Analytical laboratories prepare standard solutions of substances that light destroys, such as vitamins, dyes and silver salts. They need a one-mark volumetric flask with a closure that holds exactly 100 mL and shields its contents, while the user can still see the liquid level. The user dissolves a weighed sample in the flask, fills it to the mark, closes it, mixes by turning it over up to 20 times, and pours. The solutions are used for trace work, so the flask must add nothing measurable to them.

The flask joins existing stocks: its mouth must take the No. 13 closures already in the drawers, and its own closure must fit other No. 13 flasks.

| Need | Target or limit |
|---|---|
| Contained volume, ASTM E288 Class A | 100 ±0.08 mL at 20 °C |
| Mark, same standard | all round, 0.6 mm wide at most, 40 mm or more below the top, 10 mm or more above the body; bore there 12.3 mm at most |
| Mouth and closure, ASTM E675 No. 13 | taper 1:10 on diameter, 13.4 mm at the large end, 14 mm long |
| Filling | 8 mm funnel stem, 1 mm air gap each side |
| Air above the mark, for mixing | 4 mL or more |
| Light passed, 290 to 450 nm | 10% at most |
| Standing empty, open or closed | no tipping on a 15° slope |
| Storage | 70 mm square pocket, 200 mm shelf height |
| Empty mass with closure | 80 g at most |
| Opening after an 8 N push home | 10 N pull at most |
| Turned over 20 times | no leak |
| Contents | water, ethanol, methanol, acetone, dilute acid |
| Temperature | 5 °C to steam at 121 °C |
| Volume and cost | 20,000 a year, €9 each ex works |

The designer's answer:

**What 0.08 mL means**

The body holds nearly all the liquid and the neck only reads it. In a 12 mm bore, 1 mm of height is 0.113 mL (π/4 × 12²), so the whole tolerance is 0.7 mm of level.

The forces are small. A full flask weighs 1.6 N. Held level by the neck it gives about 128 N·mm (1.6 N × 80 mm). Upside down, the liquid and the stopper's own weight push the stopper out with about 0.2 N. Volume, light and the joint decide the design.

**Measure each flask instead of perfecting the bulb**

The bulb's inside area is about 11,000 mm². To hold 0.08 mL with a mark at a fixed height, the average wall would have to repeat within 0.007 mm (80 mm³ / 11,000 mm²). Blown glass does not do that at €9. So one mould makes every bulb, each flask is filled with 99.72 g of water at 20 °C, and the ring is cut where the level stands.

The neck must then be long enough for the scatter. The ring may lie from 82 to 103 mm above the bench: 10 mm above the bulb joint at 72 mm, and low enough to leave 4.2 mL of air for mixing. That accepts bulbs up to 1.2 mL large or small. The nominal ring is at 92.4 mm.

| Bore | Reading | Neck for the same scatter | Result |
|---|---|---|---|
| 10 mm | 0.079 mL/mm | 30 mm | finer, but only about 2.5 mL of air above the highest ring; 4 mL would make it 199 mm tall of the 200 allowed |
| **12 mm** | 0.113 mL/mm | 21 mm | chosen; 2% scatter gives 12.24 mm |
| 12.3 mm | 0.119 mL/mm | 20 mm | no room for tube scatter |

**A bulb that stands and drains**

A sphere of this capacity would be about 60 mm across. Its wall would meet the neck leaning some 78° from upright, so drops would stay on that shelf when the flask is turned over. I use a pear shape, also 60 mm across. It is widest 15.5 mm above the bench, and its shoulder never leans more than 39°.

The base is domed inward by 2.2 mm, so the flask rests on a ring 40 mm across and does not rock on a bulging centre. The heel radius is 5 mm outside and 3.5 mm inside, which leaves no sharp corner to trap residue.

The bulb wall is 1.5 mm and thickens through the shoulder to the neck's 2.3 mm. A 2 mm bulb wall would add about 12 g. With the thickest accepted bulb, another 3 g, the flask would come to 80 g, with nothing to spare.

**Keeping light out but the meniscus visible**

| Option | Result |
|---|---|
| Opaque coat | hides the level |
| Glass coloured throughout | needs its own melt for 1.3 t a year (20,000 × 65 g); does not suit the cost aim |
| **Red copper stain fired into clear glass** | passes red light for reading, adds no thickness |

The ring is cut through the stain and shows as a bright line. It is 0.4 mm wide and 0.1 mm deep with a round bottom, and its upper edge is the reading plane. It goes all round, so the user can line up front and back. Even with the full 128 N·mm at the groove, bending gives 0.4 MPa (128 / 309 mm³), or about 0.9 MPa with the notch effect. That is low beside the 7 MPa or so usual for annealed glass.

**A joint with only one seat**

The closure is a glass stopper. PTFE would also resist the solvents, but between 20 and 5 °C it shrinks about 0.02 mm on diameter against the glass. On a 1:10 taper that is 0.2 mm of seat, so the joint slackens. A stopper of the same glass follows the socket.

Only the tapers touch. The stopper can sink about 1 mm further before the root of its cone reaches the mouth, and a 0.02 mm diameter error moves the seat by only 0.2 mm. The half angle is 2.86°, so the joint locks at any friction above 0.05.

At a friction of 0.4, an 8 N push presses the faces together with 18 N. A twist of 45 N·mm frees them (0.4 × 18 N × 6.35 mm). A straight pull without the twist takes 6.3 N.

The stopper is hollow. Solid, it would weigh about 10.5 g instead of 5.4 g, and with the thinnest accepted bulb the closed flask would tip at barely 15°. Its 11 mm barrel sits below a 13.8 mm flange, which gives the fingers a 1.4 mm ledge to pull on. The top, dished by 0.3 mm, lets it park upside down on its rim with the cone off the bench.

**Glass work at 20,000 a year**

| Piece | Material | Process | What it asks of the shape |
|---|---|---|---|
| Flask | borosilicate glass 3.3, stained red | bulb blown in a split mould, fused to drawn tube 16.6 × 2.3 mm; socket and rim tooled hot; annealed, stained, ground, ring cut | round about one axis, gradual wall changes, free run-out below the socket |
| Stopper | borosilicate glass 3.3, head stained red | tube closed, shaped and sealed on a glass lathe; annealed, cone ground | even wall (1.5 mm, thicker at collar, flange and the corner of the tip), rounded corners |

Drawn tube holds the bore where the ring lies; a neck blown with the bulb would not hold it as closely. Below the socket the bore swells to 12.7 mm, so the grinding cone runs out freely even in a slightly small tube. The rim bead, 20.8 mm across, stops the neck slipping through the hand. Nothing is bought in finished.

**Heat first, ring last**

1. Blow the bulb, tool the socket and bead on the neck tube, fuse the two and anneal.
2. Form, seal and anneal the stopper.
3. Stain the flask and the stopper's head.
4. Grind and gauge both tapers.
5. Weigh in the water and cut the ring, after all heat.
6. Lower the stopper straight into the socket, test inverted, dry and pack.

**Check against the brief**

| Target | Verdict |
|---|---|
| 100 ±0.08 mL | to be tested on each flask; balance, level and temperature errors add up to about 0.04 mL |
| Mark and bore | met: 0.4 mm wide, 53.5 mm or more below the top (156.5 − 103), 10 mm or more above the body; bore 12.24 mm at worst |
| No. 13 joint | met in nominal size: 1:10, 13.4 mm at the large end, 14 mm long; each taper is gauged |
| Funnel stem | met: about 1.9 mm a side in the smallest bore |
| Air 4 mL | met: 5.4 mL at the nominal ring, 4.2 mL at the highest ring, and just over 4.0 mL there in the smallest bore (4.2 × 0.98²) |
| Light | to be tested |
| 15° slope | met: closed, with the thinnest accepted bulb, tips at about 16.5° (ring radius 20 mm, centre of mass 67 mm up) |
| Storage | met: 60 mm across, 180.5 mm tall |
| Mass | met: 65 g, about 68 g with the thickest accepted bulb |
| Opening | met by calculation: 6.3 N, or 6.8 N at a friction of 0.6 |
| No leak | to be tested |
| Contents | met by the glass; life of the stain to be tested |
| Nothing measurable added | not shown; what dilute acid takes from the glass, and copper from the stained rim in pouring, must be measured before release; if copper shows, the rim must stay unstained |
| 5 to 121 °C | to be tested; steam with the stopper out, cool slowly |
| €9 | not costed; served by one mould, surface stain and individual marking; the price, with the share of bulbs outside ±1.2 mL, must be worked out before release |

Air for mixing sets the highest ring. At 116.5 mm, 40 mm below the rim, only 2.7 mL would be left, so the limit is 103 mm, which leaves 4.2 mL (5.4 mL − 10.6 mm × 0.113 mL/mm) but rejects every bulb more than 1.2 mL small. A neck 12 mm longer would let bulbs 2.6 mL small pass too, but the closed flask would then tip at about 15.5° (centre of mass 72 mm up), too close to the limit. Small-bulb flasks need more turns to mix.

Other weak spots remain. Hot alkali fades the stain and can seize the joint, so the flask is washed in mild detergent and stored with a paper strip in the joint. Nothing ties the stopper down: after an 8 N push, about 45 kPa of vapour pressure lifts it (6.3 N / 141 mm²). That is the only relief, and the user keeps a finger on the stopper while mixing. Whether flasks of warm solvent need a clip over the stopper stays open: the model has none, and the buyer must be asked.

design.py (build123d, millimetres) builds the pieces and their assembly, and ends with product, the parts list, where each made piece names the folder of its shop programs. Its other words: bodies: what moves as one, the first standing still; joints: a tree, each at 0 in the pose drawn; holds_by: the pair that keeps a setting, or hand, or load; loose: taken away before the rest moves; stops: copies that meet at the end of a range; order: each copy with the way it comes from, and how far; show: about six seconds of the product at work; yearly: how many are made in a year; spec: the ratings, loads, sizes and flows of such a product.

FILE: design.py
from math import atan, cos, pi, radians, sin, tan

from build123d import *


GLASS = "borosilicate glass 3.3"
FINISH = "#5a1212 translucent gloss"  # red copper stain, fired into the outer skin

# Bulb: tangent arcs from the standing ring up to the neck; the angles are the wall's lean from upright
BULB_D = 60
WALL = 1.5  # thickens through the shoulder into the neck
HEEL_R = 5
BELLY_R, BELLY_ANGLE = 18.5, 51
HIP_R, HIP_ANGLE = 38, 17.5
FLANK_R, FLANK_ANGLE = 82, 39
RECESS_ANGLE = 12.5  # slope at the edge of the domed base recess

# Neck, with a slight swell under the tooled socket, and the rim bead
HEIGHT = 156.5
NECK_D, NECK_TOP = 16.6, 124
SEAL_Z = 72  # the drawn neck tube is fused to the bulb here and blown smooth
BORE_D = 12  # with 2% of scatter it stays under the 12.3 that ASTM E288 allows
SWELL_D, SWELL_Z = 17.2, 137.5
WAIST_D, WAIST_Z = 16.5, 140.5
SOCKET_D = 17.6
BEAD_D, BEAD_R, BEAD_ANGLE = 20.8, 1.8, 45
MOUTH_R = 1
COVE_R, BLEND_R, SWEEP_R = 2.5, 8, 200

# Socket and cone: ASTM E675 flask stopper No. 13, ground, 1:10 on the diameter
JOINT_D, JOINT_LENGTH, TAPER = 13.4, 14, 0.1
JOINT_TOP = HEIGHT - MOUTH_R
JOINT_BOTTOM = JOINT_TOP - JOINT_LENGTH
RUNOUT_D = 12.7  # room in the swell, where the grinding cone runs out

# Ring mark, cut through the stain where each flask's own water stands
CAPACITY = 100_000  # mm3 at 20 C
MENISCUS = 130  # mm3 of water above the lowest point of the meniscus in this bore
RING_WIDTH, RING_DEPTH = 0.4, 0.1
RING_LOWEST, RING_HIGHEST = SEAL_Z + 10, 103  # ASTM E288 sets the lowest, 4.2 mL of air the highest: bulbs up to 1.2 mL large or small pass

# Stopper; its heights count from the large end of the joint
TIP_Z, TIP_R = -15.5, 1.5  # closed tip
CONE_TOP, CONE_ROOT_R = 1.4, 1.5  # the cone can sink 1 further before its root meets the mouth, so only the tapers seat
COLLAR_D, COLLAR_BOTTOM, COLLAR_TOP = 14.6, 2.6, 3.3
BARREL_D = 11
BARREL_BOTTOM = COLLAR_TOP + (COLLAR_D - BARREL_D) / 2
FLANGE_D, FLANGE_BOTTOM, FLANGE_TOP = 13.8, 20.6, 25
CROWN_R, EDGE_R, ROOT_R = 1.9, 0.8, 0.5
DISH_D, DISH_DEPTH = 8, 0.3  # shallow dish in the top
STOPPER_WALL = 1.5

LIFT, TWIST = 25, 45  # how far the hand draws and turns the stopper


def taper_r(z):
    """Radius of the joint at z above its large end."""
    return (JOINT_D + TAPER * z) / 2


def bulb_line(inset, neck_r):
    """The bulb's skin, or its inside at inset, from the axis round to the straight neck."""
    belly, recess = radians(BELLY_ANGLE), radians(RECESS_ANGLE)
    foot_r = BULB_D / 2 - BELLY_R * (1 - cos(belly)) - HEEL_R * cos(belly)
    arcs = [
        (foot_r / sin(recess) - HEEL_R + inset, -RECESS_ANGLE),
        (HEEL_R - inset, RECESS_ANGLE + 90 - BELLY_ANGLE),
        (BELLY_R - inset, BELLY_ANGLE),
        (HIP_R - inset, HIP_ANGLE),
        (FLANK_R - inset, FLANK_ANGLE - HIP_ANGLE),
    ]
    point, way = (0, foot_r * tan(recess / 2) + inset), (1, 0)
    with BuildLine() as line:
        for radius, angle in arcs:
            arc = JernArc(point, way, radius, angle)
            point, way = arc @ 1, arc % 1
        shoulder_r = (point.X - neck_r) / (1 - cos(radians(FLANK_ANGLE)))
        JernArc(point, way, shoulder_r, -FLANK_ANGLE)
    return line.wire()


def half_section(start, corners, top):
    """From start (a bulb line, or a height on the axis) through corners (r, z, rounding) to the axis at top."""
    on_bulb = isinstance(start, Wire)
    first, last = (start @ 0, start @ 1) if on_bulb else ((0, start), (0, start))
    with BuildSketch() as section:
        with BuildLine():
            if on_bulb:
                add(start)
            FilletPolyline(last, *[(r, z) for r, z, _ in corners], (0, top), radius=[c[2] for c in corners])
            Line((0, top), first)
        make_face()
    return section.face()


def flask_outside():
    slope = radians(BEAD_ANGLE)
    bead_corner = BEAD_D / 2 - BEAD_R + BEAD_R / tan(slope / 2)
    return half_section(bulb_line(0, NECK_D / 2), [
        (NECK_D / 2, NECK_TOP, SWEEP_R),
        (SWELL_D / 2, SWELL_Z, BLEND_R),
        (WAIST_D / 2, WAIST_Z, BLEND_R),
        (SOCKET_D / 2, HEIGHT - (bead_corner - SOCKET_D / 2) * tan(slope), COVE_R),
        (bead_corner, HEIGHT, BEAD_R),
    ], HEIGHT)


def flask_room(stock=0):
    """The inside, with stock left in the socket for grinding; it runs out past the rim."""
    return half_section(bulb_line(WALL, BORE_D / 2), [
        (BORE_D / 2, NECK_TOP, SWEEP_R),
        (RUNOUT_D / 2, SWELL_Z, BLEND_R),
        (taper_r(-JOINT_LENGTH) - stock, JOINT_BOTTOM, 0),
        (taper_r(MOUTH_R) - stock, HEIGHT, MOUTH_R),
        (NECK_D / 2, HEIGHT, 0),
    ], HEIGHT + MOUTH_R)


def ring_z():
    """Height at which the meniscus stands when a flask of nominal sizes holds its capacity."""
    water = half_section(bulb_line(WALL, BORE_D / 2), [(BORE_D / 2, NECK_TOP, 0)], NECK_TOP)
    excess = Solid.revolve(water, 360, Axis.Y).volume + MENISCUS - CAPACITY
    return round(NECK_TOP - excess / (pi * BORE_D**2 / 4), 1)


def ring_line(level):
    """The round bottom of the ring mark, whose upper edge lies at the level of the meniscus."""
    return SagittaArc((NECK_D / 2, level - RING_WIDTH), (NECK_D / 2, level), RING_DEPTH)


def stopper_outside(stock=0):
    """The skin, with stock left on the cone for grinding."""
    return half_section(TIP_Z, [
        (taper_r(TIP_Z) + stock, TIP_Z, TIP_R),
        (taper_r(CONE_TOP) + stock, CONE_TOP, CONE_ROOT_R),
        (COLLAR_D / 2, COLLAR_BOTTOM, EDGE_R),
        (COLLAR_D / 2, COLLAR_TOP, EDGE_R),
        (BARREL_D / 2, BARREL_BOTTOM, COVE_R),
        (BARREL_D / 2, FLANGE_BOTTOM, ROOT_R),
        (FLANGE_D / 2, FLANGE_BOTTOM, EDGE_R),
        (FLANGE_D / 2, FLANGE_TOP, CROWN_R),
        (DISH_D / 2, FLANGE_TOP, BLEND_R),
        (DISH_D / 4, FLANGE_TOP - DISH_DEPTH, BLEND_R),
    ], FLANGE_TOP - DISH_DEPTH)


def stopper_room():
    floor, ceiling = TIP_Z + STOPPER_WALL, FLANGE_TOP - DISH_DEPTH - STOPPER_WALL
    bore_r = BARREL_D / 2 - STOPPER_WALL
    return half_section(floor, [
        (taper_r(floor) - STOPPER_WALL, floor, STOPPER_WALL),
        (taper_r(COLLAR_BOTTOM) - STOPPER_WALL, COLLAR_BOTTOM, COVE_R),
        (bore_r, BARREL_BOTTOM, COVE_R),
        (bore_r, ceiling, STOPPER_WALL),
    ], ceiling)


def make_flask():
    cut = ring_line(ring_z())
    with BuildPart() as flask:
        with BuildSketch(Plane.XZ):
            add(flask_outside())
            add(flask_room(), mode=Mode.SUBTRACT)
        revolve(axis=Axis.Z)
        with BuildSketch(Plane.XZ):  # ring mark, cut all round
            with BuildLine():
                add(cut)
                Line(cut @ 1, cut @ 0)
            make_face()
        revolve(axis=Axis.Z, mode=Mode.SUBTRACT)
    return flask.part


def make_stopper():
    with BuildPart() as stopper:
        with BuildSketch(Plane.XZ):
            add(stopper_outside())
            add(stopper_room(), mode=Mode.SUBTRACT)  # hollow and sealed
        revolve(axis=Axis.Z)
    return stopper.part


if __name__ == "__main__":
    assembly = Compound(children=[
        Location((0, 0, 0)) * make_flask(),  # Flask-1
        Location((0, 0, JOINT_TOP)) * make_stopper(),  # Stopper-1
    ])

# The tapers lock: seated with 8 N they press with 18 N and take 45 N mm to twist. The twist lets two thirds of that go,
# and 2.1 N draws the stopper. They part within 0.02 of lift, a micron a side, and are drawn size on size
SEAT_N, FRICTION, LEFT, GRIP_LIFT = 8, 0.4, 1 / 3, 0.02
FLASK_N, STOPPER_N, WATER_N = 0.58, 0.05, 0.98
HALF_ANGLE = atan(TAPER / 2)
WEDGE_N = SEAT_N / (FRICTION * cos(HALF_ANGLE) + sin(HALF_ANGLE))
TWIST_NMM = FRICTION * WEDGE_N * taper_r(-JOINT_LENGTH / 2)
PULL_N = LEFT * WEDGE_N * (FRICTION * cos(HALF_ANGLE) - sin(HALF_ANGLE)) + STOPPER_N

JOINT = ["Stopper-1", "Flask-1"]
BY_HEAD = {"grip": "Stopper-1", "at": [FLANGE_D / 2, 0, JOINT_TOP + (FLANGE_BOTTOM + FLANGE_TOP) / 2],
           "hold": "Flask-1", "by": [JOINT], "source": "worked"}
BY_NECK = {"grip": "Flask-1", "at": [NECK_D / 2, 0, NECK_TOP], "source": "worked"}
FREE = {"joint": "stopper.turn", "from": 0, "to": TWIST, **BY_HEAD, "curve": [[0, TWIST_NMM], [TWIST, LEFT * TWIST_NMM]]}
DRAW = {"joint": "stopper.slide", "from": 0, "to": LIFT, **BY_HEAD, "curve": [[0, PULL_N], [GRIP_LIFT, STOPPER_N], [LIFT, STOPPER_N]]}

product = {
    "name": "Volumetric flask 100 mL, Class A, low-actinic glass, with ground glass stopper",
    "yearly": 20000,
    "pieces": {
        "Flask": {"folder": "flask", "material": GLASS, "finish": FINISH},
        "Stopper": {"folder": "stopper", "material": GLASS, "finish": FINISH},
    },
    "bodies": {"flask": ["Flask-1"], "stopper": ["Stopper-1"]},
    "joints": [{"name": "stopper", "type": "turn-slide", "on": "flask", "moves": "stopper", "at": [0, 0, JOINT_TOP], "axis": [0, 0, 1],
                "range": [0, LIFT], "loose": True, "holds_by": JOINT}],
    "stops": [{"joint": "stopper.slide", "at": 0, "between": JOINT}],
    "order": [{"put": ["Flask-1"]}, {"put": ["Stopper-1"], "from": [0, 0, 1], "travel": LIFT}],
    "show": [
        {"move": {"stopper.turn": TWIST}, "seconds": 1},
        {"move": {"stopper.slide": LIFT}, "seconds": 2},
        {"move": {"stopper.slide": 0}, "seconds": 2},
        {"move": {"stopper.turn": 0}, "seconds": 1},
    ],
    "spec": {
        "size": [BULB_D, BULB_D, JOINT_TOP + FLANGE_TOP],
        "grams": 65,
        "mates": [["Flask-1", "ASTM E675 No. 13 socket"], ["Stopper-1", "ASTM E675 No. 13 cone"]],
        "wetted": ["Flask-1", "Stopper-1"],
        "meets": ["water", "ethanol", "methanol", "acetone", "dilute acid", "autoclave"],
        "range_c": [5, 121],
        # Lift and swirl give N against mm; invert and pour give the moment at the gripped neck, N mm against degrees of tilt.
        # Funnel and dropper work is left out
        "acts": [
            {"act": "lift", "mate": "bench", "from": 0, "to": 100, **BY_NECK, "by": ["weight"],
             "curve": [[0, 0], [1, FLASK_N + STOPPER_N], [100, FLASK_N + STOPPER_N]]},
            {"act": "twist the stopper free", **FREE},
            {"act": "ground joint open", **DRAW},
            {"act": "swirl half full to dissolve", "from": 0, "to": 40, **BY_NECK, "by": ["weight", "sloshing liquid"],
             "curve": [[0, FLASK_N + WATER_N / 2], [40, FLASK_N + WATER_N / 2]]},
            {"act": "ground joint close", "joint": "stopper.slide", "from": LIFT, "to": 0, **BY_HEAD,
             "curve": [[LIFT, -STOPPER_N], [GRIP_LIFT, -STOPPER_N], [0, SEAT_N]]},
            {"act": "invert to mix", "from": 0, "to": 180, **BY_NECK, "hold": "Stopper-1", "by": ["weight", "sloshing liquid"],
             "curve": [[0, 0], [30, 66], [60, 115], [90, 128], [120, 111], [150, 64], [180, 0]]},
            {"act": "twist the stopper free again", **FREE},
            {"act": "ground joint open again", **DRAW},
            {"act": "pour", "mate": "beaker", "from": 0, "to": 135, **BY_NECK, "by": ["weight", "draining liquid"],
             "curve": [[0, 0], [30, 67], [60, 117], [75, 129], [80, 122], [90, 72], [110, 41], [135, 28]]},
        ],
    },
}
